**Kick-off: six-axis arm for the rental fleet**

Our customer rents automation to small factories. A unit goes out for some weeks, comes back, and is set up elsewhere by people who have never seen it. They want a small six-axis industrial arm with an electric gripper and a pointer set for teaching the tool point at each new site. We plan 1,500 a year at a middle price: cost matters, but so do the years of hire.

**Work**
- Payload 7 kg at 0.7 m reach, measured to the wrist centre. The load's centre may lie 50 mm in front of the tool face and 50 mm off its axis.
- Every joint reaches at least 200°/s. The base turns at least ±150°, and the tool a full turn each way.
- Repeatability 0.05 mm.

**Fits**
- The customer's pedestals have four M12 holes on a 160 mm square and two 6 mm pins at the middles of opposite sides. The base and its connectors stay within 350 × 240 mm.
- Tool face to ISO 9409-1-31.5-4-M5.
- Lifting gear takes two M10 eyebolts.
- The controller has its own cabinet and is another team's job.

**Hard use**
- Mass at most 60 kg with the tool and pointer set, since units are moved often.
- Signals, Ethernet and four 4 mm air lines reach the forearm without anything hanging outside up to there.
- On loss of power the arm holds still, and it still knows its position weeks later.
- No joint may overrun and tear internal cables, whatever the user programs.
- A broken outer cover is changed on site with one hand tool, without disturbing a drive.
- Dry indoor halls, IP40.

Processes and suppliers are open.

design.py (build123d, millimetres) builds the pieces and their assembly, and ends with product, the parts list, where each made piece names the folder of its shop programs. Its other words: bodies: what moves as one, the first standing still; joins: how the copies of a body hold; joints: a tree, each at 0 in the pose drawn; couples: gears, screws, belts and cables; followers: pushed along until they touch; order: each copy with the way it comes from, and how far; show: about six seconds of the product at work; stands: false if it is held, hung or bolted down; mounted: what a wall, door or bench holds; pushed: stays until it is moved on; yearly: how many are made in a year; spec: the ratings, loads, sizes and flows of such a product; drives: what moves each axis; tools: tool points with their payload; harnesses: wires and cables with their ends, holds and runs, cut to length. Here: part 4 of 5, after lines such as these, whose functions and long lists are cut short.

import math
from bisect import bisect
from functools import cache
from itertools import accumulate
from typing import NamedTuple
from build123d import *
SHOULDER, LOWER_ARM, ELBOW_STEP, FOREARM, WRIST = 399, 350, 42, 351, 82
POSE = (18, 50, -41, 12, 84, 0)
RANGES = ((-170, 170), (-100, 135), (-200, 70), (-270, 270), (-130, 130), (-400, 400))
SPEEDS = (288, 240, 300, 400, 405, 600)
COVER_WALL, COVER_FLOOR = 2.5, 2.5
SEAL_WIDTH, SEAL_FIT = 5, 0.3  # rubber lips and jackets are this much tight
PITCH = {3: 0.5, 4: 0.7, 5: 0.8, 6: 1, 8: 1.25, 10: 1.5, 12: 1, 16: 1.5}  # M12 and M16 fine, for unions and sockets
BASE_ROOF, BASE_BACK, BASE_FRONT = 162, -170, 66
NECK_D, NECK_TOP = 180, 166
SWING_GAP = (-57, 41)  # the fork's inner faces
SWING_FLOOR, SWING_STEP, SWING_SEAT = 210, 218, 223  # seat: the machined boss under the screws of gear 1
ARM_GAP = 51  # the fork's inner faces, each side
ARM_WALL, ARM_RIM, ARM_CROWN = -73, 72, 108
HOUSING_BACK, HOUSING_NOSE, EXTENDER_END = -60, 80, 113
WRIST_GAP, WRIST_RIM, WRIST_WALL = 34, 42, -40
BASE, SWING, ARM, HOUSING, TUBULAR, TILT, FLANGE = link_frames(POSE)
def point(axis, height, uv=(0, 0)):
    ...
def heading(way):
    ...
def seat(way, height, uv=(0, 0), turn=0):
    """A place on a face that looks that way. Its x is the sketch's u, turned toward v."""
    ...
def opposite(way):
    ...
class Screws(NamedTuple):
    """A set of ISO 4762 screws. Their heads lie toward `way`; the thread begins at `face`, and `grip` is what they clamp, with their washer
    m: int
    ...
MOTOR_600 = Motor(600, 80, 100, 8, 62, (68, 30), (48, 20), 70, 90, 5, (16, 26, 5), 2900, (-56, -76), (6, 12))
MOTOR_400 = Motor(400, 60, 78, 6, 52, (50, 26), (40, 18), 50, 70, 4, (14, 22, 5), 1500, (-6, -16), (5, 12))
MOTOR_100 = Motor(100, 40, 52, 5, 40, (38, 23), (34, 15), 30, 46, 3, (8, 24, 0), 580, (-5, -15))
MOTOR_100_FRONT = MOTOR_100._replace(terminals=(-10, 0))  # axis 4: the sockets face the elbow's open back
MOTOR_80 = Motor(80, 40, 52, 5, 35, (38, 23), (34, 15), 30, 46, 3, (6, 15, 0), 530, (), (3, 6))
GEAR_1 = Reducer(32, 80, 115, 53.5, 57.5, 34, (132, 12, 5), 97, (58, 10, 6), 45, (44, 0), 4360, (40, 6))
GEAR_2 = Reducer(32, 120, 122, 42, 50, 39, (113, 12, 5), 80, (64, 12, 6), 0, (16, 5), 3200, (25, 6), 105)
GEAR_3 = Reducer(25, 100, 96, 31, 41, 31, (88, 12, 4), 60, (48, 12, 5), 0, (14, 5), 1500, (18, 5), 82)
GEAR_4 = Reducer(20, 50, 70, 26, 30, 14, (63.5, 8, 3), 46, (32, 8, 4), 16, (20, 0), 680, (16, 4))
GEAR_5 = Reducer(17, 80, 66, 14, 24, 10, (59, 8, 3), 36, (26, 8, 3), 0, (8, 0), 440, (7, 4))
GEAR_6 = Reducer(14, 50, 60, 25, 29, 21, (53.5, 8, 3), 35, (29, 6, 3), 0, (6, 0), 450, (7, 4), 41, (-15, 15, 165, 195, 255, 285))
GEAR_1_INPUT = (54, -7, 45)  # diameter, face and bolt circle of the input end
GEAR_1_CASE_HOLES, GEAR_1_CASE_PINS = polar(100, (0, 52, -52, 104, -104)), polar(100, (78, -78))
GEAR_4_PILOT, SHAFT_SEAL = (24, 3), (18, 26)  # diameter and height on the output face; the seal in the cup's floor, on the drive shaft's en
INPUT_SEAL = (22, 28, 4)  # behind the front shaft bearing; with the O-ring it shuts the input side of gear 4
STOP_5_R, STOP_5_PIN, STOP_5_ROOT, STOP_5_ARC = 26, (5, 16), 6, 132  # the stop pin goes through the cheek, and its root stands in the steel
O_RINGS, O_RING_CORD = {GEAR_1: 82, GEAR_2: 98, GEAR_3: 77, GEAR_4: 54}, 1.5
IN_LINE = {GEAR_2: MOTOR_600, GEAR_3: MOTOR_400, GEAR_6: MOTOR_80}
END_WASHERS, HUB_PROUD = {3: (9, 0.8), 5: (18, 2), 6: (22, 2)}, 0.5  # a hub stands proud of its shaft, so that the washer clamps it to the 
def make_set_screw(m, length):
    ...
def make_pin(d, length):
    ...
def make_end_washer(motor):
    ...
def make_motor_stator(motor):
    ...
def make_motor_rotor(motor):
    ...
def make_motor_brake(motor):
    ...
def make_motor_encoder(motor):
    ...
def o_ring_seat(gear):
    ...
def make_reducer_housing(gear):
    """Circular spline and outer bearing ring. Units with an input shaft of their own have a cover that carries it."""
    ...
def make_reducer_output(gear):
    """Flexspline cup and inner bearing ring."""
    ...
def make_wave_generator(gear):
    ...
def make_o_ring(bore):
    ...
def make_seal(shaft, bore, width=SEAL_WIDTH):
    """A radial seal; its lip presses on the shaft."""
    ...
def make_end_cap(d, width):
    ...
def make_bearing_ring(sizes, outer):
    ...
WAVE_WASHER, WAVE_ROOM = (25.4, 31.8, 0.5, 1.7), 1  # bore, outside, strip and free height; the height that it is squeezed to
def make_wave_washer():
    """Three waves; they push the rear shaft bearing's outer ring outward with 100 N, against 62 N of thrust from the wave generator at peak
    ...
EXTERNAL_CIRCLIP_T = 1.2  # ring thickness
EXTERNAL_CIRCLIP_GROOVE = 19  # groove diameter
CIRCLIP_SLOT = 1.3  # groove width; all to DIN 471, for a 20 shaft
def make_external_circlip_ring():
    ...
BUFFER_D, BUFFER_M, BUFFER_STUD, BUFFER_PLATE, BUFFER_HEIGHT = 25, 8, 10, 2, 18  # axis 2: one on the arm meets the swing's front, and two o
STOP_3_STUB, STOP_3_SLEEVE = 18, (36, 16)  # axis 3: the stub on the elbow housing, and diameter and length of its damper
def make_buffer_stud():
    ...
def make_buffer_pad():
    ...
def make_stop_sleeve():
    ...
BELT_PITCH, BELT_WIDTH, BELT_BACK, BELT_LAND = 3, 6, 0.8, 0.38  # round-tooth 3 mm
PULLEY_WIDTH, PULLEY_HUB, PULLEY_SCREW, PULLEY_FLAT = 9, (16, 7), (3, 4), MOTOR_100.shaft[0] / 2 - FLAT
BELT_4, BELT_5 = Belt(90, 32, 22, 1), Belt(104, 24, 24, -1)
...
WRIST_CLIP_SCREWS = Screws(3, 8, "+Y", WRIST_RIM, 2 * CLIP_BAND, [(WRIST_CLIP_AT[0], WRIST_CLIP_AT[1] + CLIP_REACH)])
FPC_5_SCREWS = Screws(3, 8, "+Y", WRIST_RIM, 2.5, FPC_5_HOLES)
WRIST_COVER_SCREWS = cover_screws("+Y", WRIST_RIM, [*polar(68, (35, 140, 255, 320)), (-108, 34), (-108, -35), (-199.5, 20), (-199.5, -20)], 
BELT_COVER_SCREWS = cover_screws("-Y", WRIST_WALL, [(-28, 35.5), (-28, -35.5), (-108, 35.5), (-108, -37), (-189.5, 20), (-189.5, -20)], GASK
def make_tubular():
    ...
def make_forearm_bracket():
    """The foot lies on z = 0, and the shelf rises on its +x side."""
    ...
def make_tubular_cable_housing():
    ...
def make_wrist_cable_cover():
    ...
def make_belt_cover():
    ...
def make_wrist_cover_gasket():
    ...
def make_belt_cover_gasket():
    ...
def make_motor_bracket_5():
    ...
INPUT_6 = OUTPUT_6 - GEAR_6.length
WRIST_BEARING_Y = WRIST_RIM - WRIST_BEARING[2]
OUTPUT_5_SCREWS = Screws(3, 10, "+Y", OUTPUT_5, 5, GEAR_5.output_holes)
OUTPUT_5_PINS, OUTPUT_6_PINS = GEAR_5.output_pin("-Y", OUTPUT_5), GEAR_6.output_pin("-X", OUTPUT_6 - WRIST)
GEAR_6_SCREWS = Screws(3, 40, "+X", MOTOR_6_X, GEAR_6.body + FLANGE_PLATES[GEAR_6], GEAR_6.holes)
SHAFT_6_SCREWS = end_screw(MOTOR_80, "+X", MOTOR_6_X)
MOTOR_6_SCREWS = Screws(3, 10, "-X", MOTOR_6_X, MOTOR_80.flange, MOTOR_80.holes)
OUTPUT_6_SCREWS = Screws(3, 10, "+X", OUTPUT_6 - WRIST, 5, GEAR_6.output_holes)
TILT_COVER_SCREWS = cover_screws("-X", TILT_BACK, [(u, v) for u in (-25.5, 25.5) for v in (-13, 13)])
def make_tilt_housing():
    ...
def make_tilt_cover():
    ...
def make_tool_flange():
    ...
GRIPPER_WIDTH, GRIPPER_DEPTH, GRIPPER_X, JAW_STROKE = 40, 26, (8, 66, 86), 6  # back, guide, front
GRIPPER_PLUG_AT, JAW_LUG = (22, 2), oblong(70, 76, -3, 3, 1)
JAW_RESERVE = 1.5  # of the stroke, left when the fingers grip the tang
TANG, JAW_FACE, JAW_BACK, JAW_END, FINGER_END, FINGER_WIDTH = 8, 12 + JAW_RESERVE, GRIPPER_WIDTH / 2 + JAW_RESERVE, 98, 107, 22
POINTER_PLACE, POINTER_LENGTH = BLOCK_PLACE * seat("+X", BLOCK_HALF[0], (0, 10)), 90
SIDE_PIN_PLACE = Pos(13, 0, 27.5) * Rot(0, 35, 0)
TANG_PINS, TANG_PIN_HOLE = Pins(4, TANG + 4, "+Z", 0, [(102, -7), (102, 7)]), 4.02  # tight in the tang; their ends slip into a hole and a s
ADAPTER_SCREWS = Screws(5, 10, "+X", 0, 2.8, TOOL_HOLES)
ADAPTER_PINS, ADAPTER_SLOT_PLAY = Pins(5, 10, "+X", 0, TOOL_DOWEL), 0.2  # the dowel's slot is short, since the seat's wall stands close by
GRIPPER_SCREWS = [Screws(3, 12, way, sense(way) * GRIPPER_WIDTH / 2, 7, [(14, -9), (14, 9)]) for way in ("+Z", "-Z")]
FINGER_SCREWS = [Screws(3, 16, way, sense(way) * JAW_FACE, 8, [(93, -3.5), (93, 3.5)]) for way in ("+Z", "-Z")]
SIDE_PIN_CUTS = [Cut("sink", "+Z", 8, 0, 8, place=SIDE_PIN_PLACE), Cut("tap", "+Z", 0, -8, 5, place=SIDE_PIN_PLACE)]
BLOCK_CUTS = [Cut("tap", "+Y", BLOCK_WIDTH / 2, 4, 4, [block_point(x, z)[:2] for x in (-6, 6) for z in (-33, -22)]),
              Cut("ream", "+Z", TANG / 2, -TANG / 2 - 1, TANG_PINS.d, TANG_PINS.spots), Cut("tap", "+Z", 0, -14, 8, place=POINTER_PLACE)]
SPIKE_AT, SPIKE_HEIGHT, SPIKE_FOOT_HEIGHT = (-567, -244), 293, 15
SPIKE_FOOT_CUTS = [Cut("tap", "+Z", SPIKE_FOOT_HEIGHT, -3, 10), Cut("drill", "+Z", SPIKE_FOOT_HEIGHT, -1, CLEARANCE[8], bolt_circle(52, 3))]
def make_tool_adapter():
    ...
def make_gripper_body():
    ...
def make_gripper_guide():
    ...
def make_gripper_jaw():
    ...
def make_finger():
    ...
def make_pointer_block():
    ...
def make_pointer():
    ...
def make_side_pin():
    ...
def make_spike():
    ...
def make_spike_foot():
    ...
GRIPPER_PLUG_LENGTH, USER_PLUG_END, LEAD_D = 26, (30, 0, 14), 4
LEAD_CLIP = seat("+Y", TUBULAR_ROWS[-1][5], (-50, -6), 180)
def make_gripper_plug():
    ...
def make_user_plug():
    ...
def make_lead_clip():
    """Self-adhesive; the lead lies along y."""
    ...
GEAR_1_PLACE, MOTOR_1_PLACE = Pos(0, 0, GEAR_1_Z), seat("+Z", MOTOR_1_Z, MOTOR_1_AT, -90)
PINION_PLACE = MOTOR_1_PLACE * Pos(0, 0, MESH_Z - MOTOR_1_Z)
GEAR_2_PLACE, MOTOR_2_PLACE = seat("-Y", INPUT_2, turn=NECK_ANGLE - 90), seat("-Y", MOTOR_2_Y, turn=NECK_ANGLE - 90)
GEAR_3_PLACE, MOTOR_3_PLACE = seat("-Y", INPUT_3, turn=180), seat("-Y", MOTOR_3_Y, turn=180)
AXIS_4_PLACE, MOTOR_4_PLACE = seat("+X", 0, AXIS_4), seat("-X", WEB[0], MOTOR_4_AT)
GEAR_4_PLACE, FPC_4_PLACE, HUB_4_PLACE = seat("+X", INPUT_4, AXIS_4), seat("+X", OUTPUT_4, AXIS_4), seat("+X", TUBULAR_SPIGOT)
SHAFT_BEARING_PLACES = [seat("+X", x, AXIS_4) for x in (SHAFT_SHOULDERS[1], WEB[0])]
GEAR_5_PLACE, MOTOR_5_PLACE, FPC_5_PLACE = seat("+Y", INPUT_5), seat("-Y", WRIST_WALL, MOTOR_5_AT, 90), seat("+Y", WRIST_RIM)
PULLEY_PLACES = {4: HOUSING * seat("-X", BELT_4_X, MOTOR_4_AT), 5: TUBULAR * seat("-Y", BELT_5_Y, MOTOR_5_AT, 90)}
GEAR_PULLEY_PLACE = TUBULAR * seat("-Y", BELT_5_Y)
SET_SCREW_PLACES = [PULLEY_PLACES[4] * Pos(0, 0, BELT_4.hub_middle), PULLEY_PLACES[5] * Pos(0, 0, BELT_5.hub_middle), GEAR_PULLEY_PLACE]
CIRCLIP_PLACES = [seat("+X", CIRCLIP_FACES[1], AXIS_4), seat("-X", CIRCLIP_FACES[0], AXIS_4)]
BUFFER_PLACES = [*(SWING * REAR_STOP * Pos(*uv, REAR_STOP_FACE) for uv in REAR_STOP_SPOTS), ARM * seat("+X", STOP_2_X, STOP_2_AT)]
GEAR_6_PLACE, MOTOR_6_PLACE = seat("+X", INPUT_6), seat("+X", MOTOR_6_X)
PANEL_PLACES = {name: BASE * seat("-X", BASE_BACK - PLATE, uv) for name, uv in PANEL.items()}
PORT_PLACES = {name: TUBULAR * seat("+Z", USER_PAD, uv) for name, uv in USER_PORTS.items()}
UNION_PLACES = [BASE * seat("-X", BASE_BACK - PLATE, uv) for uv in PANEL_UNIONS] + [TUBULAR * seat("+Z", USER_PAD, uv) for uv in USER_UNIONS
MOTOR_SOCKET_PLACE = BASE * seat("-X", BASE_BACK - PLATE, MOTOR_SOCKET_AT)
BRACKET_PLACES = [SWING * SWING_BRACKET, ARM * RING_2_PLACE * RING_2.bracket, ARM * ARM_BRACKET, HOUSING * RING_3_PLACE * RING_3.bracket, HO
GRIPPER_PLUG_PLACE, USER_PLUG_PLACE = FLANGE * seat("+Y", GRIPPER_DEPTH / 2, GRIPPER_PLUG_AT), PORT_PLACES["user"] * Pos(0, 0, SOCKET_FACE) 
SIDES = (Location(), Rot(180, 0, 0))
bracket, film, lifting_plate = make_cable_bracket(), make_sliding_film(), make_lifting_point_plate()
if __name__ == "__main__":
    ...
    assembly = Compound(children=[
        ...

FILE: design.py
        BASE * Pos(0, 0, BOTTOM_SEAT - PLATE) * make_bottom_plate(),  # Bottom plate-1
        *BOTTOM_SCREWS.fitted(BASE),  # Bottom plate screw
        BASE * seat("+Z", BOTTOM_SEAT, TIE_MOUNT_AT, TIE_MOUNT_TURN) * make_tie_mount(),  # Tie mount-1
        *TIE_MOUNT_SCREWS.fitted(BASE),  # Tie mount screw
        BASE * seat("+X", BASE_BACK - PLATE) * make_connector_plate(),  # Connector plate-1
        *CONNECTOR_SCREWS.fitted(BASE),  # Connector plate screw
        MOTOR_SOCKET_PLACE * make_motor_socket(),  # Motor socket-1
        *MOTOR_SOCKET_SCREWS.fitted(BASE),  # Motor socket screw
        *EARTH_SCREWS.fitted(BASE),  # Earth screw
        PANEL_PLACES["link"] * make_panel_socket("M12"),  # Signal socket-1
        PANEL_PLACES["button"] * make_panel_socket("button"),  # Brake release button-1
        *[places["user"] * make_panel_socket("M12") for places in (PANEL_PLACES, PORT_PLACES)],  # User socket
        *[places["net"] * make_panel_socket("M12") for places in (PANEL_PLACES, PORT_PLACES)],  # Ethernet socket
        *[place * make_air_union() for place in UNION_PLACES],  # Air union
        BASE * GEAR_1_PLACE * make_reducer_housing(GEAR_1),  # Gear 1 housing-1
        SWING * GEAR_1_PLACE * make_reducer_output(GEAR_1),  # Gear 1 flexspline-1
        BASE * GEAR_1_PLACE * make_wave_generator(GEAR_1),  # Gear 1 wave generator-1
        *GEAR_1_SCREWS.fitted(BASE),  # Gear 1 screw
        BASE * Pos(0, 0, MESH_Z) * make_spur_wheel(),  # Spur wheel-1
        *WHEEL_SCREWS.fitted(BASE),  # Wheel screw
        BASE * PINION_PLACE * make_pinion(),  # Pinion-1
        BASE * PINION_PLACE * seat("+X", PINION_HUB[0] / 2, PINION_CUTS[0].spots[0]) * make_set_screw(5, 6),  # Pinion set screw-1
        BASE * make_gear_case(),  # Gear case-1
        BASE * GEAR_1_PLACE * Pos(0, 0, o_ring_seat(GEAR_1)) * make_o_ring(O_RINGS[GEAR_1]),  # O-ring 1-1
        BASE * seat("-Z", CASE_FLOOR) * make_seal(*SLEEVE_SEAL),  # Sleeve seal-1
        *GREASE_PLUGS.fitted(BASE),  # Grease plug
        *CASE_SCREWS.fitted(BASE),  # Gear case screw
        *CASE_PINS.fitted(BASE),  # Gear case pin
        *[place * make_motor_stator(MOTOR_600) for place in (BASE * MOTOR_1_PLACE, ARM * MOTOR_2_PLACE)],  # Motor 600 W stator
        *[place * make_motor_rotor(MOTOR_600) for place in (BASE * MOTOR_1_PLACE, ARM * MOTOR_2_PLACE)],  # Motor 600 W rotor
        *[place * make_motor_brake(MOTOR_600) for place in (BASE * MOTOR_1_PLACE, ARM * MOTOR_2_PLACE)],  # Motor 600 W brake
        *[place * make_motor_encoder(MOTOR_600) for place in (BASE * MOTOR_1_PLACE, ARM * MOTOR_2_PLACE)],  # Motor 600 W encoder
        *MOTOR_1_SCREWS.fitted(BASE),  # Motor 1 screw
        BASE * Pos(0, 0, NECK_TOP) * make_sealing_ring_1(),  # Sealing ring 1-1
        *RING_1_SCREWS.fitted(BASE),  # Ring 1 screw
        BASE * make_stop_bar(),  # Stop bar-1
        *STOP_1_SCREWS.fitted(BASE),  # Stop bar screw
        SWING * make_swing(),  # Swing-1
        SWING * Pos(0, 0, SKIRT + 1) * make_seal(*SEAL_1),  # Radial seal 1-1
        SWING * Pos(0, 0, SWING_SEAT) * make_protection_sleeve(),  # Protection sleeve-1
        *OUTPUT_1_SCREWS.fitted(SWING),  # Output 1 screw
        *OUTPUT_1_SCREWS.washers(SWING),  # Output 1 washer
        *OUTPUT_1_PINS.fitted(SWING),  # Output 1 pin
        SWING * Pos(0, 0, CAP_1_Z[0]) * make_end_cap(*CAP_1),  # Swing plug-1
        *[place * make_buffer_stud() for place in BUFFER_PLACES],  # Stop buffer stud
        *[place * make_buffer_pad() for place in BUFFER_PLACES],  # Stop buffer pad
        *[SWING * place * lifting_plate for place in PAD_PLACES],  # Lifting point plate
        *[screw for screws in PAD_SCREWS for screw in screws.fitted(SWING)],  # Lifting plate screw
        SWING * make_swing_cable_housing(),  # Swing cable housing-1
        *SWING_HOUSING_SCREWS.fitted(SWING),  # Swing housing screw
        *SWING_HOUSING_PINS.fitted(SWING),  # Swing housing pin
        SWING * seat("+Y", SWING_GAP[1], AXIS_2) * make_seal(RING_2.od, RING_2.seal),  # Radial seal 2-1
        SWING * make_swing_cable_cover(),  # Swing cable cover-1
        *SWING_COVER_SCREWS.fitted(SWING),  # Swing cover screw
        SWING * make_swing_gear_cover(),  # Swing gear cover-1
        *GEAR_COVER_SCREWS.fitted(SWING),  # Gear cover screw
        *[place * bracket for place in BRACKET_PLACES],  # Cable bracket
        *SWING_BRACKET_SCREWS.fitted(SWING),  # Swing bracket screw
        *SWING_EARTH_SCREWS.fitted(SWING),  # Swing earth screw
        *OUTPUT_2_SCREWS.fitted(SWING),  # Output 2 screw
        *OUTPUT_2_PINS.fitted(SWING),  # Output 2 pin
        ARM * GEAR_2_PLACE * make_reducer_housing(GEAR_2),  # Gear 2 housing-1
        SWING * seat("-Y", INPUT_2, AXIS_2) * make_reducer_output(GEAR_2),  # Gear 2 flexspline-1
        ARM * GEAR_2_PLACE * make_wave_generator(GEAR_2),  # Gear 2 wave generator-1
        ARM * MOTOR_2_PLACE * make_end_washer(MOTOR_600),  # End washer 2-1
        *SHAFT_2_SCREWS.fitted(ARM),  # Shaft 2 screw
        ARM * GEAR_2_PLACE * Pos(0, 0, o_ring_seat(GEAR_2)) * make_o_ring(O_RINGS[GEAR_2]),  # O-ring 2-1
        ARM * MOTOR_2_PLACE * make_motor_flange_2(),  # Motor flange 2-1
        *MOTOR_2_SCREWS.fitted(ARM),  # Motor 2 screw
        *GEAR_2_SCREWS.fitted(ARM),  # Gear 2 screw
        ARM * make_lower_arm(),  # Lower arm-1
        ARM * RING_2_PLACE * make_sealing_ring_2(),  # Sealing ring 2-1
        *RING_2_SCREWS.fitted(ARM),  # Ring 2 screw
        *RING_2_BRACKET_SCREWS.fitted(ARM),  # Ring 2 bracket screw
        *ARM_BRACKET_SCREWS.fitted(ARM),  # Arm bracket screw
        *ARM_EARTH_SCREWS.fitted(ARM),  # Arm earth screw
        ARM * make_arm_cable_housing(),  # Arm cable housing-1
        *ARM_HOUSING_SCREWS.fitted(ARM),  # Arm housing screw
        *ARM_HOUSING_PINS.fitted(ARM),  # Arm housing pin
        ARM * seat("+Y", CALIBRATION_PIN_Y, CALIBRATION_PIN_AT) * make_pin(*CALIBRATION_PIN),  # Calibration pin-1
        *GAUGE_SCREWS.fitted(ARM),  # Gauge hole screw
        ARM * seat("+Y", ARM_GAP, AXIS_3) * make_seal(RING_3.od, RING_3.seal),  # Radial seal 3-1
        ARM * make_arm_cable_cover(),  # Arm cable cover-1
        ARM * seat("+Y", ARM_PLATE, (-12, 258)) * film,  # Sliding film-1
        ARM * seat("-Y", ARM_CROWN - COVER_WALL, (-10, 354)) * film,  # Sliding film-2
        *ARM_COVER_SCREWS.fitted(ARM),  # Arm cover screw
        ARM * BOARD_PLACE * make_measuring_board(),  # Measuring board-1
        *BOARD_SCREWS.fitted(ARM),  # Board screw
        ARM * BATTERY_PLACE * make_battery(),  # Battery-1
        ARM * BATTERY_CLIP * make_p_clip(CELL_CLIP),  # Battery clip-1
        *BATTERY_SCREWS.fitted(ARM),  # Battery clip screw
        ARM * make_board_cover(),  # Board cover-1
        *BOARD_COVER_SCREWS.fitted(ARM),  # Board cover screw
        *OUTPUT_3_SCREWS.fitted(ARM),  # Output 3 screw
        *OUTPUT_3_PINS.fitted(ARM),  # Output 3 pin
        HOUSING * GEAR_3_PLACE * make_reducer_housing(GEAR_3),  # Gear 3 housing-1
        ARM * seat("-Y", INPUT_3, AXIS_3) * make_reducer_output(GEAR_3),  # Gear 3 flexspline-1
        HOUSING * GEAR_3_PLACE * make_wave_generator(GEAR_3),  # Gear 3 wave generator-1
        HOUSING * MOTOR_3_PLACE * make_end_washer(MOTOR_400),  # End washer 3-1
        *SHAFT_3_SCREWS.fitted(HOUSING),  # Shaft 3 screw
        HOUSING * GEAR_3_PLACE * Pos(0, 0, o_ring_seat(GEAR_3)) * make_o_ring(O_RINGS[GEAR_3]),  # O-ring 3-1
        HOUSING * MOTOR_3_PLACE * make_motor_flange_3(),  # Motor flange 3-1
        HOUSING * MOTOR_3_PLACE * make_motor_stator(MOTOR_400),  # Motor 400 W stator-1
        HOUSING * MOTOR_3_PLACE * make_motor_rotor(MOTOR_400),  # Motor 400 W rotor-1
        HOUSING * MOTOR_3_PLACE * make_motor_brake(MOTOR_400),  # Motor 400 W brake-1
        HOUSING * MOTOR_3_PLACE * make_motor_encoder(MOTOR_400),  # Motor 400 W encoder-1
        *MOTOR_3_SCREWS.fitted(HOUSING),  # Motor 3 screw
        *GEAR_3_SCREWS.fitted(HOUSING),  # Gear 3 screw
        *DRIVE_3_SCREWS.fitted(HOUSING),  # Drive 3 screw
        HOUSING * make_elbow_housing(),  # Elbow housing-1
        HOUSING * seat("-Y", STOP_3_ROOT, STOP_3_AT) * make_stop_sleeve(),  # Stop sleeve-1
        HOUSING * RING_3_PLACE * make_sealing_ring_3(),  # Sealing ring 3-1
        *RING_3_SCREWS.fitted(HOUSING),  # Ring 3 screw
        *RING_3_BRACKET_SCREWS.fitted(HOUSING),  # Ring 3 bracket screw
        *REAR_BRACKET_SCREWS.fitted(HOUSING),  # Rear bracket screw
        *ELBOW_EARTH_SCREWS.fitted(HOUSING),  # Elbow earth screw
        HOUSING * make_elbow_cover(),  # Elbow cover-1
        *ELBOW_COVER_SCREWS.fitted(HOUSING),  # Elbow cover screw
        HOUSING * MOTOR_4_PLACE * make_motor_stator(MOTOR_100_FRONT),  # Motor 100 W front socket stator-1
        TUBULAR * MOTOR_5_PLACE * make_motor_stator(MOTOR_100),  # Motor 100 W stator-1
        *[place * make_motor_rotor(MOTOR_100) for place in (HOUSING * MOTOR_4_PLACE, TUBULAR * MOTOR_5_PLACE)],  # Motor 100 W rotor
        *[place * make_motor_brake(MOTOR_100) for place in (HOUSING * MOTOR_4_PLACE, TUBULAR * MOTOR_5_PLACE)],  # Motor 100 W brake
        *[place * make_motor_encoder(MOTOR_100) for place in (HOUSING * MOTOR_4_PLACE, TUBULAR * MOTOR_5_PLACE)],  # Motor 100 W encoder
        *MOTOR_4_SCREWS.fitted(HOUSING),  # Motor 4 screw
        HOUSING * seat("+X", WEB[0] - PLATE, MOTOR_4_AT) * make_motor_bracket_4(),  # Motor bracket 4-1
        *BRACKET_4_SCREWS.fitted(HOUSING),  # Bracket 4 screw
        PULLEY_PLACES[4] * make_pulley(BELT_4, True, MOTOR_100.shaft[0], -BELT_4_ANGLE),  # Motor pulley 4-1
        HOUSING * seat("-X", BELT_4_X, AXIS_4) * make_pulley(BELT_4, False, GEAR_4.shaft[0], -BELT_4_ANGLE),  # Shaft pulley 4-1
        HOUSING * seat("-X", BELT_4_X, AXIS_4, BELT_4_ANGLE) * make_belt(BELT_4),  # Timing belt 4-1
        HOUSING * AXIS_4_PLACE * make_drive_shaft(),  # Drive shaft-1
        HOUSING * AXIS_4_PLACE * make_shaft_guard(),  # Shaft guard-1
        TUBULAR * seat("+X", -FOREARM) * make_hose_tube(),  # Hose tube-1
        HOUSING * seat("-X", HOUSING_BACK, AXIS_4) * make_hose_guide(),  # Hose guide-1
        *GUIDE_SCREWS.fitted(HOUSING),  # Hose guide screw
        HOUSING * seat("+X", SHAFT_SHOULDERS[0] - (WAVE_WASHER[3] - WAVE_ROOM) / 2, AXIS_4) * make_wave_washer(),  # Wave washer-1
        *[HOUSING * place * make_bearing_ring(SHAFT_BEARING, True) for place in SHAFT_BEARING_PLACES],  # Shaft bearing outer ring
        *[HOUSING * place * make_bearing_ring(SHAFT_BEARING, False) for place in SHAFT_BEARING_PLACES],  # Shaft bearing inner ring
        *[HOUSING * place * make_external_circlip_ring() for place in CIRCLIP_PLACES],  # Shaft circlip
        HOUSING * seat("-X", INPUT_SEAL_X + INPUT_SEAL[2], AXIS_4) * make_seal(*INPUT_SEAL),  # Input seal-1
        HOUSING * GEAR_4_PLACE * Pos(0, 0, o_ring_seat(GEAR_4)) * make_o_ring(O_RINGS[GEAR_4]),  # O-ring 4-1
        HOUSING * GEAR_4_PLACE * make_reducer_housing(GEAR_4),  # Gear 4 housing-1
        TUBULAR * seat("+X", INPUT_4 - FOREARM) * make_reducer_output(GEAR_4),  # Gear 4 flexspline-1
        HOUSING * GEAR_4_PLACE * make_wave_generator(GEAR_4),  # Gear 4 wave generator-1
        TUBULAR * seat("+X", INPUT_4 + GEAR_4.cup - FOREARM) * make_seal(*SHAFT_SEAL),  # Shaft seal-1
        *GEAR_4_SCREWS.fitted(HOUSING),  # Gear 4 screw
        HOUSING * AXIS_4_PLACE * make_extender(),  # Extender-1
        *[screw for screws in EXTENDER_SCREWS for screw in screws.fitted(HOUSING)],  # Extender screw
        HOUSING * FPC_4_PLACE * make_fpc_4_case(),  # FPC 4 case-1
        HOUSING * FPC_4_PLACE * make_fpc_film(FPC_4_HUB[1], FPC_4_D, FPC_4_LENGTH, FPC_4_BLOCK[2], FPC_4_LAYERS, POSE[3]),  # FPC 4 film-1
        TUBULAR * HUB_4_PLACE * make_fpc_4_hub(),  # FPC 4 hub-1
        *FPC_4_SCREWS.fitted(HOUSING),  # FPC 4 screw
        HOUSING * seat("+X", EXTENDER_END - SEAL_WIDTH, AXIS_4) * make_seal(*SEAL_4),  # Radial seal 4-1
        HOUSING * seat("+X", EXTENDER_END - STOP_4_DEPTH + 0.2, AXIS_4) * make_stop_slider(),  # Stop slider-1
        TUBULAR * make_tubular(),  # Tubular-1
        *OUTPUT_4_SCREWS.fitted(TUBULAR),  # Output 4 screw
        *OUTPUT_4_SCREWS.washers(TUBULAR),  # Output 4 washer
        *OUTPUT_4_PINS.fitted(TUBULAR),  # Output 4 pin
        TUBULAR * seat("+X", CAP_4_X[0]) * make_end_cap(*CAP_4),  # Tubular plug-1
        TUBULAR * SHELF_PLACE * make_forearm_bracket(),  # Forearm bracket-1
        *SHELF_SCREWS.fitted(TUBULAR),  # Forearm bracket screw
        TUBULAR * WRIST_CLIP * make_p_clip(WRIST_CLIP_D),  # Wrist clip-1
        *WRIST_CLIP_SCREWS.fitted(TUBULAR),  # Wrist clip screw
        *MOTOR_5_SCREWS.fitted(TUBULAR),  # Motor 5 screw
        TUBULAR * seat("-Y", WRIST_WALL, MOTOR_5_AT) * make_motor_bracket_5(),  # Motor bracket 5-1
        *BRACKET_5_SCREWS.fitted(TUBULAR),  # Bracket 5 screw
        PULLEY_PLACES[5] * make_pulley(BELT_5, True, MOTOR_100.shaft[0], 90),  # Motor pulley 5-1
        *[place * seat("+X", PULLEY_FLAT + PULLEY_SCREW[1]) * make_set_screw(*PULLEY_SCREW) for place in SET_SCREW_PLACES],  # Pulley set screw
        GEAR_PULLEY_PLACE * make_pulley(BELT_5, False, GEAR_5.shaft[0], 180),  # Gear pulley 5-1
        TUBULAR * seat("-Y", BELT_5_Y, turn=180) * make_belt(BELT_5),  # Timing belt 5-1
        TUBULAR * GEAR_5_PLACE * make_reducer_housing(GEAR_5),  # Gear 5 housing-1
        TILT * GEAR_5_PLACE * make_reducer_output(GEAR_5),  # Gear 5 flexspline-1
        TUBULAR * GEAR_5_PLACE * make_wave_generator(GEAR_5),  # Gear 5 wave generator-1
        *GEAR_5_SCREWS.fitted(TUBULAR),  # Gear 5 screw
        TUBULAR * seat("+Y", WRIST_WALL - STOP_5_ROOT, (STOP_5_R, 0)) * make_pin(*STOP_5_PIN),  # Stop pin-1
        TUBULAR * make_tubular_cable_housing(),  # Tubular cable housing-1
        *WRIST_HOUSING_SCREWS.fitted(TUBULAR),  # Tubular housing screw
        *WRIST_HOUSING_PINS.fitted(TUBULAR),  # Tubular housing pin
        *TUBULAR_EARTH_SCREWS.fitted(TUBULAR),  # Tubular earth screw
        TUBULAR * seat("+Y", WRIST_BEARING_Y) * make_bearing_ring(WRIST_BEARING, True),  # Wrist bearing outer ring-1
        TILT * seat("+Y", WRIST_BEARING_Y) * make_bearing_ring(WRIST_BEARING, False),  # Wrist bearing inner ring-1
        TUBULAR * FPC_5_PLACE * make_fpc_5_case(),  # FPC 5 case-1
        TUBULAR * FPC_5_PLACE * make_fpc_film(FPC_5_HUB + 0.06, FPC_5_D, FPC_5_LENGTH, 180, FPC_5_LAYERS, POSE[4]),  # FPC 5 film-1
        TILT * FPC_5_PLACE * make_fpc_5_hub(),  # FPC 5 hub-1
        *FPC_5_SCREWS.fitted(TUBULAR),  # FPC 5 screw
        TUBULAR * make_wrist_cover_gasket(),  # Wrist cover gasket-1
        TUBULAR * make_wrist_cable_cover(),  # Wrist cable cover-1
        *WRIST_COVER_SCREWS.fitted(TUBULAR),  # Wrist cover screw
        TUBULAR * make_belt_cover_gasket(),  # Belt cover gasket-1
        TUBULAR * make_belt_cover(),  # Belt cover-1
        *BELT_COVER_SCREWS.fitted(TUBULAR),  # Belt cover screw
        TUBULAR * LEAD_CLIP * make_lead_clip(),  # Lead clip-1
        USER_PLUG_PLACE * make_user_plug(),  # User plug-1
        TILT * make_tilt_housing(),  # Tilt housing-1
        *OUTPUT_5_SCREWS.fitted(TILT),  # Output 5 screw
        *OUTPUT_5_PINS.fitted(TILT),  # Output 5 pin
        TILT * make_tilt_cover(),  # Tilt cover-1

        *TILT_COVER_SCREWS.fitted(TILT),  # Tilt cover screw
        TILT * MOTOR_6_PLACE * make_motor_stator(MOTOR_80),  # Motor 80 W stator-1
        TILT * MOTOR_6_PLACE * make_motor_rotor(MOTOR_80),  # Motor 80 W rotor-1
        TILT * MOTOR_6_PLACE * make_motor_brake(MOTOR_80),  # Motor 80 W brake-1
        TILT * MOTOR_6_PLACE * make_motor_encoder(MOTOR_80),  # Motor 80 W encoder-1
        *MOTOR_6_SCREWS.fitted(TILT),  # Motor 6 screw
        TILT * MOTOR_6_PLACE * make_motor_flange_6(),  # Motor flange 6-1
        TILT * GEAR_6_PLACE * make_reducer_housing(GEAR_6),  # Gear 6 housing-1
        FLANGE * seat("+X", INPUT_6 - WRIST) * make_reducer_output(GEAR_6),  # Gear 6 flexspline-1
        TILT * GEAR_6_PLACE * make_wave_generator(GEAR_6),  # Gear 6 wave generator-1
        TILT * MOTOR_6_PLACE * make_end_washer(MOTOR_80),  # End washer 6-1
        *SHAFT_6_SCREWS.fitted(TILT),  # Shaft 6 screw
        *GEAR_6_SCREWS.fitted(TILT),  # Gear 6 screw
        FLANGE * seat("+X", 0) * make_tool_flange(),  # Tool flange-1
        *OUTPUT_6_SCREWS.fitted(FLANGE),  # Output 6 screw
        *OUTPUT_6_PINS.fitted(FLANGE),  # Output 6 pin
        FLANGE * make_tool_adapter(),  # Tool adapter-1
        *ADAPTER_SCREWS.fitted(FLANGE),  # Adapter screw
        *ADAPTER_PINS.fitted(FLANGE),  # Adapter pin
        FLANGE * SIDE_PIN_PLACE * make_side_pin(),  # Side pin-1
        FLANGE * make_gripper_body(),  # Gripper body-1
        FLANGE * make_gripper_guide(),  # Gripper guide-1
        *[screw for screws in GRIPPER_SCREWS for screw in screws.fitted(FLANGE)],  # Gripper screw
        GRIPPER_PLUG_PLACE * make_gripper_plug(),  # Gripper plug-1
        *[FLANGE * side * make_gripper_jaw() for side in SIDES],  # Gripper jaw
        *[FLANGE * side * make_finger() for side in SIDES],  # Finger
        *[screw for screws in FINGER_SCREWS for screw in screws.fitted(FLANGE)],  # Finger screw
        FLANGE * make_pointer_block(),  # Pointer block-1
        *TANG_PINS.fitted(FLANGE),  # Tang pin
        FLANGE * POINTER_PLACE * make_pointer(),  # Pointer-1
        Pos(*SPIKE_AT) * make_spike_foot(),  # Spike foot-1
        Pos(*SPIKE_AT, SPIKE_FOOT_HEIGHT) * make_spike(),  # Spike-1
    ])


# ---------------------------------------------------------------- parts list

def at(place, *xyz):
    return list((place * Pos(*(xyz or (0, 0, 0)))).position)


def toward(place, way):
    return list((place * Pos(heading(way) if isinstance(way, str) else way)).position - place.position)


WHITE, CASTING, COVER = "#e4e3de paint", "aluminium A356", "PC-ABS"
MADE = {
    (CASTING, WHITE): ["Base", "Swing", "Swing cable housing", "Lower arm", "Arm cable housing", "Elbow housing", "Tubular", "Tubular cable housing", "Tilt housing"],
    (COVER, "#e4e3de plastic"): ["Base front cover", "Swing cable cover", "Swing gear cover", "Arm cable cover", "Board cover", "Elbow cover", "Wrist cable cover", "Belt cover", "Tilt cover"],
    ("aluminium 6061-T6", WHITE): ["Extender"],
    ("aluminium 6061-T6", "aluminium"): ["Gear case", "Shaft guard", "Motor flange 6", "Tool adapter", "Finger", "Pointer block", "Pointer"],
    ("mild steel S235", "zinc steel"): ["Bottom plate", "Connector plate", "Motor bracket 4", "Motor bracket 5"],
    ("steel DC01", "zinc steel"): ["Cable bracket", "Forearm bracket"],
    ("steel DC01", "grey paint"): ["Lifting point plate"],
    ("steel C45", "bright steel"): ["Motor flange 2", "Motor flange 3", "Drive shaft"],
    ("steel C45", "blackened steel"): ["Sealing ring 1", "Sealing ring 2", "Sealing ring 3", "Stop slider"],
    ("alloy steel 42CrMo4", "blackened steel"): ["Stop bar"],
    ("alloy steel 42CrMo4", "bright steel"): ["Spur wheel", "Pinion"],
    ("stainless steel 303", "stainless steel"): ["Tool flange", "Side pin"],
    ("stainless steel 304", "stainless steel"): ["Hose tube"],
    ("free-cutting steel 11SMnPb30", "blackened steel"): ["Spike", "Spike foot"],
    ("acetal (POM)", "white plastic"): ["Protection sleeve", "Hose guide"],
    ("PTFE", "white plastic"): ["Sliding film"],
    ("rubber NBR", "grey rubber"): ["Wrist cover gasket", "Belt cover gasket"],
    ("FR4", "green"): ["Measuring board"],
}

FASTENERS = {
    "base": {"Front cover screw": FRONT_COVER_SCREWS, "Bottom plate screw": BOTTOM_SCREWS, "Tie mount screw": TIE_MOUNT_SCREWS, "Connector plate screw": CONNECTOR_SCREWS,
             "Motor socket screw": MOTOR_SOCKET_SCREWS, "Earth screw": EARTH_SCREWS, "Ring 1 screw": RING_1_SCREWS, "Gear 1 screw": GEAR_1_SCREWS,
             "Gear case screw": CASE_SCREWS, "Gear case pin": CASE_PINS, "Motor 1 screw": MOTOR_1_SCREWS, "Grease plug": GREASE_PLUGS, "Stop bar screw": STOP_1_SCREWS},
    "input 1": {"Wheel screw": WHEEL_SCREWS},
    "swing": {"Output 1 screw": OUTPUT_1_SCREWS, "Lifting plate screw": PAD_SCREWS, "Swing housing screw": SWING_HOUSING_SCREWS, "Swing housing pin": SWING_HOUSING_PINS,
              "Swing cover screw": SWING_COVER_SCREWS, "Gear cover screw": GEAR_COVER_SCREWS, "Swing bracket screw": SWING_BRACKET_SCREWS, "Swing earth screw": SWING_EARTH_SCREWS, "Output 2 screw": OUTPUT_2_SCREWS,
              "Output 1 pin": OUTPUT_1_PINS, "Output 2 pin": OUTPUT_2_PINS},
    "lower arm": {"Motor 2 screw": MOTOR_2_SCREWS, "Gear 2 screw": GEAR_2_SCREWS, "Ring 2 screw": RING_2_SCREWS, "Ring 2 bracket screw": RING_2_BRACKET_SCREWS, "Arm bracket screw": ARM_BRACKET_SCREWS,
                  "Arm housing screw": ARM_HOUSING_SCREWS, "Arm housing pin": ARM_HOUSING_PINS, "Arm cover screw": ARM_COVER_SCREWS, "Board screw": BOARD_SCREWS, "Battery clip screw": BATTERY_SCREWS,
                  "Board cover screw": BOARD_COVER_SCREWS, "Output 3 screw": OUTPUT_3_SCREWS, "Output 3 pin": OUTPUT_3_PINS, "Arm earth screw": ARM_EARTH_SCREWS, "Gauge hole screw": GAUGE_SCREWS},
    "elbow housing": {"Motor 3 screw": MOTOR_3_SCREWS, "Gear 3 screw": GEAR_3_SCREWS, "Ring 3 screw": RING_3_SCREWS, "Ring 3 bracket screw": RING_3_BRACKET_SCREWS, "Elbow cover screw": ELBOW_COVER_SCREWS,
                      "Motor 4 screw": MOTOR_4_SCREWS, "Bracket 4 screw": BRACKET_4_SCREWS, "Gear 4 screw": GEAR_4_SCREWS, "Extender screw": EXTENDER_SCREWS, "FPC 4 screw": FPC_4_SCREWS,
                      "Drive 3 screw": DRIVE_3_SCREWS, "Rear bracket screw": REAR_BRACKET_SCREWS, "Elbow earth screw": ELBOW_EARTH_SCREWS, "Hose guide screw": GUIDE_SCREWS},
    "tubular": {"Output 4 screw": OUTPUT_4_SCREWS, "Motor 5 screw": MOTOR_5_SCREWS, "Bracket 5 screw": BRACKET_5_SCREWS, "Gear 5 screw": GEAR_5_SCREWS, "Tubular housing screw": WRIST_HOUSING_SCREWS,
                "Tubular housing pin": WRIST_HOUSING_PINS, "FPC 5 screw": FPC_5_SCREWS, "Wrist cover screw": WRIST_COVER_SCREWS, "Belt cover screw": BELT_COVER_SCREWS, "Output 4 pin": OUTPUT_4_PINS,
                "Tubular earth screw": TUBULAR_EARTH_SCREWS, "Forearm bracket screw": SHELF_SCREWS, "Wrist clip screw": WRIST_CLIP_SCREWS},
    "tilt unit": {"Output 5 screw": OUTPUT_5_SCREWS, "Tilt cover screw": TILT_COVER_SCREWS, "Motor 6 screw": MOTOR_6_SCREWS, "Gear 6 screw": GEAR_6_SCREWS, "Output 5 pin": OUTPUT_5_PINS},
    "flange": {"Output 6 screw": OUTPUT_6_SCREWS, "Adapter screw": ADAPTER_SCREWS, "Adapter pin": ADAPTER_PINS, "Gripper screw": GRIPPER_SCREWS, "Output 6 pin": OUTPUT_6_PINS},
    "rotor 2": {"Shaft 2 screw": SHAFT_2_SCREWS},
    "rotor 3": {"Shaft 3 screw": SHAFT_3_SCREWS},
    "rotor 6": {"Shaft 6 screw": SHAFT_6_SCREWS},
    "pointer": {"Tang pin": TANG_PINS},
    None: {"Finger screw": FINGER_SCREWS},
}
SETS = {name: sets if isinstance(sets, list) else [sets] for body in FASTENERS.values() for name, sets in body.items()}
GEARS = (GEAR_1, GEAR_2, GEAR_3, GEAR_4, GEAR_5, GEAR_6)
MOTORS = (MOTOR_600, MOTOR_600, MOTOR_400, MOTOR_100_FRONT, MOTOR_100, MOTOR_80)
TORQUES = ((118, 304), (137, 353), (67, 157), (16, 39), (15, 29), (6.2, 18))  # N m at the joint, rated and peak


def numbered(name, count):
    return [f"{name}-{k + 1}" for k in range(count)]


def every(name):
    return numbered(name, sum(len(one.spots) for one in SETS[name]))


def washers(axis):
    return numbered(f"Output {axis} washer", GEARS[axis - 1].output_bolts[1])


def stop_buffer(k):
    return [f"Stop buffer stud-{k}", f"Stop buffer pad-{k}"]


def motor_piece(kind, part):
    return f"Motor {kind.watts} W {'front socket ' * (kind is MOTOR_100_FRONT and part == 'stator')}{part}"


def motor(axis, *parts):
    names = lambda part: [motor_piece(kind, part) for kind in MOTORS[:axis]]
    return [f"{names(part)[-1]}-{names(part).count(names(part)[-1])}" for part in parts or ("stator", "brake", "encoder")]


def gear(axis, *parts):
    return [f"Gear {axis} {part}-1" for part in parts or ("housing", "flexspline", "wave generator")]


def first(*names):
    return [name + "-1" for name in names]


def both(name):
    return [name + "-1", name + "-2"]


def threads(m, way, start, end, spots=((0, 0),), male=False, place=Location(), pitch=0):
    return [{"male": male, "d": m, "pitch": pitch or PITCH[m], "from": at(place, *point(way, start, uv)), "to": at(place, *point(way, end, uv))} for uv in spots]


def bought(name, material, finish, grams, tapped=(), **more):
    return {"bought": name, "material": material, "finish": finish, "grams": grams, **({"threads": tapped} if tapped else {}), **more}


UNIONS = numbered("Air union", len(UNION_PLACES))


def parts_list():
    pieces = {name: {"folder": name.lower().replace(" ", "_"), "material": material, "finish": finish} for (material, finish), names in MADE.items() for name in names}
    for name, (one, *_) in SETS.items():
        pieces[name] = {"bought": f"ISO4762 M{one.m}x{one.length}", "finish": "blackened steel"} if isinstance(one, Screws) else {"bought": f"ISO2338 {one.d}x{one.length}"}
    for kind in MOTORS:
        name = f"AC servo motor {kind.watts} W, 200 V, {kind.side} frame, with shaft seal, 24 V spring brake and absolute encoder"
        for part, material, finish, share in (("stator", "steel", "dark grey paint", 0.55), ("rotor", "steel", "bright steel", 0.2), ("brake", "steel", "grey steel", 0.21), ("encoder", "plastic", "black plastic", 0.04)):
            pieces[motor_piece(kind, part)] = bought(name, material, finish, round(share * kind.grams))
    for axis, kind in enumerate(GEARS, 1):
        series = {GEAR_1: "hollow", GEAR_2: "long cup", GEAR_3: "long cup", GEAR_6: "high-torque long cup"}.get(kind, "flat")
        name = f"strain wave reducer unit {kind.size}, {series}, {kind.ratio} to 1, {kind.od} x {kind.length}, with crossed roller bearing"
        housing, cup = (0.65, 0.23) if kind in IN_LINE else (0.56, 0.32)  # shares of the unit's mass
        pieces[f"Gear {axis} housing"] = bought(name, "alloy steel", "blackened steel", round(housing * kind.grams), threads(5, "Z", 0, 12, GEAR_1_CASE_HOLES) * (kind is GEAR_1))
        pieces[f"Gear {axis} flexspline"] = bought(name, "alloy steel", "bright steel", round(cup * kind.grams), threads(kind.output_bolts[2], "Z", kind.length, kind.length - kind.thread_depth, kind.output_holes))
        pieces[f"Gear {axis} wave generator"] = bought(name, "bearing steel", "grey steel", round(0.12 * kind.grams), threads(4, "Z", GEAR_1_INPUT[1], -1, WHEEL_SCREWS.spots) * (kind is GEAR_1))
        if kind in O_RINGS:
            pieces[f"O-ring {axis}"] = {"bought": f"ORING {O_RINGS[kind]}x{O_RING_CORD}"}
        if kind in IN_LINE:
            (m, depth), (_, length, _) = IN_LINE[kind].end_screw, IN_LINE[kind].shaft
            d, thickness = END_WASHERS[m]
            pieces[f"End washer {axis}"] = {"bought": f"large washer M{m}, {d} x {thickness}", "material": "steel", "finish": "zinc steel"}
            pieces[motor_piece(IN_LINE[kind], "rotor")]["threads"] = threads(m, "Z", length, length - depth)
    for name, (shaft, bore) in {"Radial seal 1": SEAL_1, "Radial seal 2": (RING_2.od, RING_2.seal), "Radial seal 3": (RING_3.od, RING_3.seal), "Radial seal 4": SEAL_4, "Sleeve seal": SLEEVE_SEAL, "Shaft seal": SHAFT_SEAL}.items():
        pieces[name] = bought(f"rotary shaft seal {shaft} x {bore} x {SEAL_WIDTH}, nbr", "rubber NBR", "black rubber", round(shaft / 6))
    for axis, belt, large in ((4, BELT_4, "Shaft"), (5, BELT_5, "Gear")):
        pieces[f"Timing belt {axis}"] = bought(f"timing belt round-tooth 3 mm, {BELT_WIDTH} wide, endless, {belt.teeth * BELT_PITCH} long, {belt.teeth} teeth", "rubber", "black rubber", 4, flexible=True)
        pieces[f"Motor pulley {axis}"] = bought(f"timing pulley HTD 3M, {belt.small} teeth, one flange, hub, D bore {MOTOR_100.shaft[0]}", "aluminium", "aluminium", 10,
                                                threads(PULLEY_SCREW[0], "X", PULLEY_HUB[0] / 2, PULLEY_FLAT, [(0, belt.hub_middle)]))
        pieces[f"{large} pulley {axis}"] = bought(f"timing pulley HTD 3M, {belt.large} teeth, one flange, D bore {GEARS[axis - 1].shaft[0]}", "aluminium", "aluminium", 11,
                                                  threads(PULLEY_SCREW[0], "X", belt.radii[0] - 1.5, PULLEY_FLAT) * (belt is BELT_5))
    for axis, power, signal, weight in ((4, 10, 24, 32), (5, 6, 8, 12)):
        for part, material, finish, grams in (("case", "plastic", "black plastic", weight), ("hub", "plastic", "grey plastic", weight - 4), ("film", "polyimide", "#c8781e plastic", 2)):
            pieces[f"FPC {axis} {part}"] = bought(f"rotary flexible circuit unit, {power} ways at 250 V, and {signal} screened signal ways behind reinforced insulation", material, finish, grams)
    for ring_name in ("outer", "inner"):
        pieces[f"Shaft bearing {ring_name} ring"] = {"bought": "BEARING 6804"}
        pieces[f"Wrist bearing {ring_name} ring"] = bought("thin section bearing 40 x 52 x 7, radial, 3.4 kN", "bearing steel", "bright steel", 17)
    barrel, stud = threads(SOCKET_M, "Z", 0, -SOCKET_TAIL, male=True), threads(BUFFER_M, "Z", 0, -BUFFER_STUD, male=True)
    m12 = barrel + threads(12, "Z", SOCKET_FACE, -5, pitch=1)
    buffer = f"polyurethane stop buffer {BUFFER_D} x {BUFFER_HEIGHT}, bonded to a steel plate with M{BUFFER_M} stud"
    gripper = f"electric parallel gripper {GRIPPER_WIDTH} with servo motor and self-locking screw, 24 V, {JAW_STROKE} mm a jaw, 140 N"
    pieces |= {
        "Motor socket": bought("heavy-duty bulkhead connector 10 B, 42 crimp contacts and earth, 250 V, 10 A", "aluminium", "grey paint", 190),
        "Signal socket": bought("circular connector M12 A, 4 pins, screened, panel, with rear header, 50 V, 1 A", "brass", "nickel", 20, m12),
        "User socket": bought("circular connector M12 A, 12 pins, panel, with rear header, 30 V, 1 A", "brass", "nickel", 20, m12),
        "Ethernet socket": bought("circular connector M12 D, 4 pins, screened, panel, with rear header, 50 V, 1 A", "brass", "nickel", 20, m12),
        "Air union": bought(f"push-in pneumatic bulkhead fitting M{UNION_M} x 1, {HOSE_D} mm tube at both ends, 10 bar", "brass", "nickel", 16, threads(UNION_M, "Z", 0, 2.5 - UNION_TAIL, male=True)),
        "Brake release button": bought("panel push button 16 mm, momentary, with guard collar, 24 V, 3 A", "stainless steel", "stainless steel", 15, barrel),
        "Stop buffer stud": bought(buffer, "steel", "zinc steel", 12, stud),
        "Stop buffer pad": bought(buffer, "polyurethane rubber", "dark grey plastic", 9),
        "Stop sleeve": bought(f"polyurethane damper sleeve {STOP_3_STUB} x {STOP_3_SLEEVE[0]} x {STOP_3_SLEEVE[1]}, 95 Shore A", "polyurethane rubber", "#d8d6cf plastic", 15),
        "Calibration pin": {"bought": f"ISO2338 {CALIBRATION_PIN[0]}x{CALIBRATION_PIN[1]}"},
        "Wave washer": bought(f"wave spring washer for a {SHAFT_BEARING[1]} bore, 100 N", "spring steel", "blackened steel", 1.1, flexible=True),
        "Shaft circlip": bought(f"shaft circlip DIN 471 {SHAFT_BEARING[0]} x {EXTERNAL_CIRCLIP_T}, groove {EXTERNAL_CIRCLIP_GROOVE} x {CIRCLIP_SLOT}", "spring steel", "blackened steel", 1.3),
        "Input seal": bought("rotary shaft seal {} x {} x {}, nbr".format(*INPUT_SEAL), "rubber NBR", "black rubber", 2),
        "Swing plug": bought("sealing end cap {} x {}, nbr on steel".format(*CAP_1), "rubber NBR", "grey rubber", 34),
        "Tubular plug": bought("sealing end cap {} x {}, nbr on steel".format(*CAP_4), "rubber NBR", "grey rubber", 12),
        "Output 1 washer": {"bought": f"ISO7089 M{OUTPUT_1_SCREWS.m}"},
        "Output 4 washer": {"bought": f"ISO7089 M{OUTPUT_4_SCREWS.m}"},
        "Pinion set screw": {"bought": "ISO4026 M5x6"},
        "Pulley set screw": {"bought": "ISO4026 M3x4"},
        "Stop pin": {"bought": f"ISO2338 {STOP_5_PIN[0]}x{STOP_5_PIN[1]}"},
        "Tie mount": bought("screw-on cable tie mount, M3", "nylon", "black plastic", 2),
        "Battery clip": bought(f"nylon P-clip {CELL_CLIP} mm, M3", "nylon", "black plastic", 2, flexible=True),
        "Wrist clip": bought(f"nylon P-clip {WRIST_CLIP_D} mm, M3", "nylon", "black plastic", 1),
        "Lead clip": bought(f"self-adhesive cable clip {LEAD_D} mm", "nylon", "black plastic", 1),
        "Battery": bought("lithium thionyl chloride primary battery 3.6 V, with protection diode and leads", "steel", "#5a3c8c plastic", 19),
        "Gripper body": bought(gripper, "aluminium", "#5c5c58 paint", 210, [t for one in GRIPPER_SCREWS for t in threads(3, "Z", one.face, one.above(-7), one.spots)]),
        "Gripper guide": bought(gripper, "steel", "blackened steel", 70),
        "Gripper jaw": bought(gripper, "steel", "blackened steel", 20),
        "Gripper plug": bought("moulded cable plug M8, 4 pins", "plastic", "#3fae5a plastic", 6, threads(8, "Z", 0, -6, male=True, pitch=1)),
        "User plug": bought("moulded angled cable plug M12, 12 pins", "plastic", "grey plastic", 14, threads(12, "Z", 0, -8, male=True, pitch=1)),
    }
    pieces["Gripper body"]["threads"] += threads(8, "Y", GRIPPER_DEPTH / 2, GRIPPER_DEPTH / 2 - 7, [GRIPPER_PLUG_AT], pitch=1)
    for stud_piece, m, length, holder, cut in (("Pointer", 8, 11, "Pointer block", BLOCK_CUTS[-1]), ("Side pin", 5, 6.5, "Tool adapter", SIDE_PIN_CUTS[-1]), ("Spike", 10, 12, "Spike foot", SPIKE_FOOT_CUTS[0])):
        pieces[stud_piece]["threads"] = threads(m, "Z", 0, -length, male=True)
        pieces[holder]["threads"] = threads(m, cut.way, cut.top, cut.floor, place=cut.place)
    return pieces


def bodies():
    members = {
        "base": first("Base"),
        "swing": [*first("Swing", "Radial seal 1", "Protection sleeve", "Swing plug", "Swing cable housing", "Radial seal 2", "Swing cable cover", "Swing gear cover", "Cable bracket"),
                  *stop_buffer(1), *stop_buffer(2), *both("Lifting point plate"), *washers(1), *gear(1, "flexspline"), *gear(2, "flexspline")],
        "lower arm": [*first("Lower arm", "O-ring 2", "Motor flange 2", "Sealing ring 2", "Arm cable housing", "Radial seal 3", "Arm cable cover", "Sliding film", "Measuring board", "Battery", "Battery clip", "Board cover"),
                      "Cable bracket-2", "Cable bracket-3", "Calibration pin-1", *stop_buffer(3), "Sliding film-2", *motor(2), *gear(2, "housing"), *gear(3, "flexspline")],
        "elbow housing": [*first("Elbow housing", "O-ring 3", "Motor flange 3", "Sealing ring 3", "Elbow cover", "Motor bracket 4", "Timing belt 4", "Shaft guard", "Extender", "FPC 4 case", "FPC 4 film", "Radial seal 4", "Hose guide", "Wave washer"),
                          *first("Stop sleeve", "Input seal", "O-ring 4"), *both("Shaft bearing outer ring"), "Cable bracket-4", "Cable bracket-5", *motor(3), *motor(4), *gear(3, "housing"), *gear(4, "housing")],
        "tubular": [*first("Tubular", "Hose tube", "FPC 4 hub", "Tubular plug", "Motor bracket 5", "Timing belt 5", "Stop pin", "Tubular cable housing", "Wrist bearing outer ring", "FPC 5 case", "FPC 5 film", "Wrist cover gasket",
                           "Wrist cable cover", "Belt cover gasket", "Belt cover", "Lead clip", "User plug", "Shaft seal", "Forearm bracket", "Wrist clip"),
                    "User socket-2", "Ethernet socket-2", *UNIONS[4:], *washers(4), *motor(5), *gear(4, "flexspline"), *gear(5, "housing")],
        "tilt unit": [*first("Tilt housing", "Wrist bearing inner ring", "FPC 5 hub", "Tilt cover", "Motor flange 6"), *motor(6), *gear(5, "flexspline"), *gear(6, "housing")],
        "flange": [*first("Tool flange", "Tool adapter", "Side pin", "Gripper body", "Gripper guide", "Gripper plug"), *gear(6, "flexspline")],
        "pointer": first("Pointer block", "Pointer"),
        "jaw 1": [*first("Gripper jaw", "Finger"), *every("Finger screw")[:2]],
        "jaw 2": ["Gripper jaw-2", "Finger-2", *every("Finger screw")[2:]],
        "slider": first("Stop slider"),
        "input 1": first("Spur wheel") + gear(1, "wave generator"),
        "input 4": first("Drive shaft", "Shaft pulley 4") + both("Shaft bearing inner ring") + both("Shaft circlip") + gear(4, "wave generator"),
        "input 5": ["Gear pulley 5-1", "Pulley set screw-3"] + gear(5, "wave generator"),
        "rotor 1": motor(1, "rotor") + first("Pinion", "Pinion set screw"),
        **{f"rotor {axis}": motor(axis, "rotor") + gear(axis, "wave generator") + first(f"End washer {axis}") for axis in (2, 3, 6)},
        **{f"rotor {axis}": motor(axis, "rotor") + [f"Motor pulley {axis}-1", f"Pulley set screw-{axis - 3}"] for axis in (4, 5)},
    }
    return {body: copies + [copy for name in FASTENERS.get(body, ()) for copy in every(name)] for body, copies in members.items()}


PRESSED = [first("Radial seal 1", "Swing"), first("Radial seal 2", "Swing cable housing"), first("Radial seal 3", "Arm cable housing"), first("Radial seal 4", "Extender"),
           first("Sleeve seal", "Gear case"), first("Shaft seal", "Gear 4 flexspline"), first("Swing plug", "Swing"), first("Tubular plug", "Tubular"), first("Stop pin", "Tubular"),
           first("Wrist bearing inner ring", "Tilt housing"), first("FPC 5 hub", "Tilt housing"), first("Shaft pulley 4", "Drive shaft"), first("Gear 4 wave generator", "Drive shaft"),
           *([inner, "Drive shaft-1"] for inner in both("Shaft bearing inner ring")),
           first("Input seal", "Elbow housing"), first("Stop sleeve", "Elbow housing"), first("Calibration pin", "Arm cable housing"),
           *(first(f"Output {axis} pin", holder) for axis, holder in enumerate(("Swing", "Swing", "Lower arm", "Tubular", "Tilt housing", "Tool flange"), 1)),
           *([pin, holder + "-1"] for name, holder in (("Gear case pin", "Gear case"), ("Swing housing pin", "Swing"), ("Arm housing pin", "Lower arm"), ("Tubular housing pin", "Tubular"), ("Adapter pin", "Tool flange"), ("Tang pin", "Pointer block"))
             for pin in every(name))]

# ---------------------------------------------------------------- motion

LINKS = ("base", "swing", "lower arm", "elbow housing", "tubular", "tilt unit", "flange")
AXES = (SWING * Pos(0, 0, SWING_FLOOR), ARM * seat("+Y", 0), HOUSING * seat("+Y", 0), HOUSING * FPC_4_PLACE, TILT * seat("+Y", 0), FLANGE * seat("+X", 0))


def hinge(name, on, moves, place, **more):
    return {"name": name, "type": "hinge", "on": on, "moves": moves, "at": at(place), "axis": toward(place, "+Z"), **more}

JOINTS = [
    *(hinge(f"axis {k + 1}", LINKS[k], LINKS[k + 1], AXES[k], range=[end - POSE[k] for end in RANGES[k]]) for k in range(6)),
    *(hinge(name, on, name, place) for name, on, place in (
        ("input 1", "base", BASE * GEAR_1_PLACE), ("rotor 1", "base", BASE * MOTOR_1_PLACE), ("rotor 2", "lower arm", ARM * seat("+Y", MOTOR_2_Y)), ("rotor 3", "elbow housing", HOUSING * seat("+Y", MOTOR_3_Y)),
        ("input 4", "elbow housing", HOUSING * AXIS_4_PLACE), ("rotor 4", "elbow housing", HOUSING * seat("+X", WEB[0], MOTOR_4_AT)),
        ("input 5", "tubular", TUBULAR * GEAR_5_PLACE), ("rotor 5", "tubular", TUBULAR * seat("+Y", WRIST_WALL, MOTOR_5_AT)), ("rotor 6", "tilt unit", TILT * MOTOR_6_PLACE))),
    hinge("slider", "elbow housing", "slider", HOUSING * seat("+X", EXTENDER_END, AXIS_4), range=[-STOP_4_ARC, STOP_4_ARC]),
    *({"name": f"jaw {k + 1}", "type": "slide", "on": "flange", "moves": f"jaw {k + 1}", "at": at(FLANGE * side, 80, 0, 10), "axis": toward(FLANGE * side, "+Z"), "range": [-JAW_RESERVE, JAW_STROKE - JAW_RESERVE]}
      for k, side in enumerate(SIDES)),
    {"name": "pointer", "type": "slide", "on": "flange", "moves": "pointer", "at": at(FLANGE, FINGER_END, 0, 0), "axis": toward(FLANGE, "+X"), "range": [0, 12], "loose": True,
     "after": {f"jaw {k}": JAW_STROKE - JAW_RESERVE for k in (1, 2)}},
]
# The flexspline creeps against its wave generator. On axes 2 and 3 it is the fixed part, and the motor rides on the moving link.
COUPLES = [
    *({"follows": follows, "drive": f"axis {axis}", "ratio": way * GEARS[axis - 1].ratio, "between": gear(axis, "wave generator", "flexspline"), "unit": True}
      for axis, follows, way in ((1, "input 1", -1), (2, "rotor 2", 1), (3, "rotor 3", 1), (4, "input 4", -1), (5, "input 5", -1), (6, "rotor 6", -1))),
    {"follows": "rotor 1", "drive": "input 1", "ratio": -WHEEL_TEETH / PINION_TEETH, "between": first("Pinion", "Spur wheel")},
    {"follows": "rotor 4", "drive": "input 4", "between": first("Motor pulley 4", "Shaft pulley 4"), "belt": "Timing belt 4-1"},
    {"follows": "rotor 5", "drive": "input 5", "between": first("Motor pulley 5", "Gear pulley 5"), "belt": "Timing belt 5-1"},
]
DRIVES = [
    *({"joint": f"axis {k + 1}", "by": motor(k + 1, "stator", "rotor"), "rated": rated, "peak": peak, "speed": SPEEDS[k], "brake": True} for k, (rated, peak) in enumerate(TORQUES)),
    *({"joint": f"jaw {k}", "by": ["Gripper guide-1", f"Gripper jaw-{k}"], "rated": 70, "peak": 70, "speed": 30} for k in (1, 2)),  # one motor in the body moves both jaws together, by a self-locking screw that keeps the grip without power
]

# ---------------------------------------------------------------- order of assembly


def put(copies, link=None, way=None, travel=40):
    copies = [copies] if isinstance(copies, str) else copies
    return {"put": [copy if copy[0] == "@" or copy[-2] == "-" or copy[-3] == "-" else copy + "-1" for copy in copies], **({"from": toward(link, way), "travel": travel} if way else {})}


def fasten(name, link, travel=0):
    steps, copies = [], iter(every(name))
    for one in SETS[name]:
        steps.append(put([next(copies) for _ in one.spots], link * getattr(one, "place", Location()), one.way, travel or one.length + 20))
    return steps


def fit(copies, screws, link, travel=40):
    """Puts a piece on from the side of its screws, and fastens it."""
    return [put(copies, link, SETS[screws][0].way, travel), *fasten(screws, link, travel)]


def group(name, *steps):
    return {"group": name, "steps": list(steps)}


def whole_motor(axis):
    return motor(axis, "stator", "rotor", "brake", "encoder")


def drive_unit(axis, link, way):
    """Motor, flange and reducer in line; `way` is the output's side. The wave generator is screwed to the shaft before the greased reducer goes over it."""
    return group(f"drive {axis}", put(f"Motor flange {axis}"), *fit(whole_motor(axis), f"Motor {axis} screw", link), put(gear(axis, "wave generator"), link, way), *fit(f"End washer {axis}", f"Shaft {axis} screw", link),
                 *[put(f"O-ring {axis}", link, way)] * (axis < 6), put(gear(axis, "housing", "flexspline"), link, way), *fasten("Drive 3 screw", link) * (axis == 3))


def belt_drive(axis, link, way):
    """The motor goes in on its bracket; the belt slides on with the motor's pulley, and is then tensioned by the bracket's slots."""
    return [group(f"motor {axis}", put(f"Motor bracket {axis}"), *fit(whole_motor(axis), f"Motor {axis} screw", link)), *fit(f"@motor {axis}", f"Bracket {axis} screw", link, 110),
            group(f"belt {axis}", put(f"Motor pulley {axis}"), put(f"Timing belt {axis}", link, opposite(way))), put(f"@belt {axis}", link, way, 25),
            put(f"Pulley set screw-{axis - 3}", PULLEY_PLACES[axis], "+X", 8)]


def bearing(name, k=1):
    return [f"{name} bearing {ring_name} ring-{k}" for ring_name in ("outer", "inner")]


# The main harness is laid as soon as the elbow is on, while the base, the swing's top, the board's window and the elbow's nose are open.
ORDER = [
    put("Base"), *fit("Stop bar", "Stop bar screw", BASE), *fit("Sealing ring 1", "Ring 1 screw", BASE), *fit(gear(1), "Gear 1 screw", BASE, 60),
    *fit("Spur wheel", "Wheel screw", BASE, 170), put("O-ring 1", BASE, "-Z", 170),
    group("motor 1", put(whole_motor(1)), put("Pinion", BASE, "+Z"), put("Pinion set screw", BASE * PINION_PLACE, "+X")),
    group("gear case", put("Gear case"), put("Sleeve seal", BASE, "+Z"), *fasten("Gear case pin", BASE)), *fit("@gear case", "Gear case screw", BASE, 180),
    {"put": ["@motor 1"], "path": [[0, 0, -TOOTH_WIDTH - 2], [0, 0, -GEAR_1_Z]], "lead": PINION_LEAD, "at": at(BASE * MOTOR_1_PLACE)}, *fasten("Motor 1 screw", BASE, 140),  # it is turned into mesh
    group("swing", put("Swing"), *fasten("Output 1 pin", SWING), *fasten("Output 2 pin", SWING), put("Radial seal 1", SWING, "-Z"), put("Protection sleeve", SWING, "+Z", 360),
          *(put(stop_buffer(k), SWING * REAR_STOP, "+Z") for k in (1, 2)),
          *(put(f"Lifting point plate-{k + 1}", SWING * place, "+Z") for k, place in enumerate(PAD_PLACES)), *fasten("Lifting plate screw", SWING),
          *fasten("Swing housing pin", SWING)),
    put("@swing", SWING, "+Z", 280), *fit(washers(1), "Output 1 screw", SWING, 280), *fasten("Grease plug", BASE), *fit("Cable bracket", "Swing bracket screw", SWING),
    drive_unit(2, ARM, "-Y"),
    group("lower arm", put("Lower arm"), *fasten("Output 3 pin", ARM), *fit("@drive 2", "Gear 2 screw", ARM, 160),
          *fit("Sealing ring 2", "Ring 2 screw", ARM), *fit("Cable bracket-2", "Ring 2 bracket screw", ARM),
          *fit("Cable bracket-3", "Arm bracket screw", ARM), *fasten("Arm housing pin", ARM), *fasten("Gauge hole screw", ARM), put(stop_buffer(3), ARM, "+X")),
    put("@lower arm", ARM, "+Y", 220), *fasten("Output 2 screw", SWING),
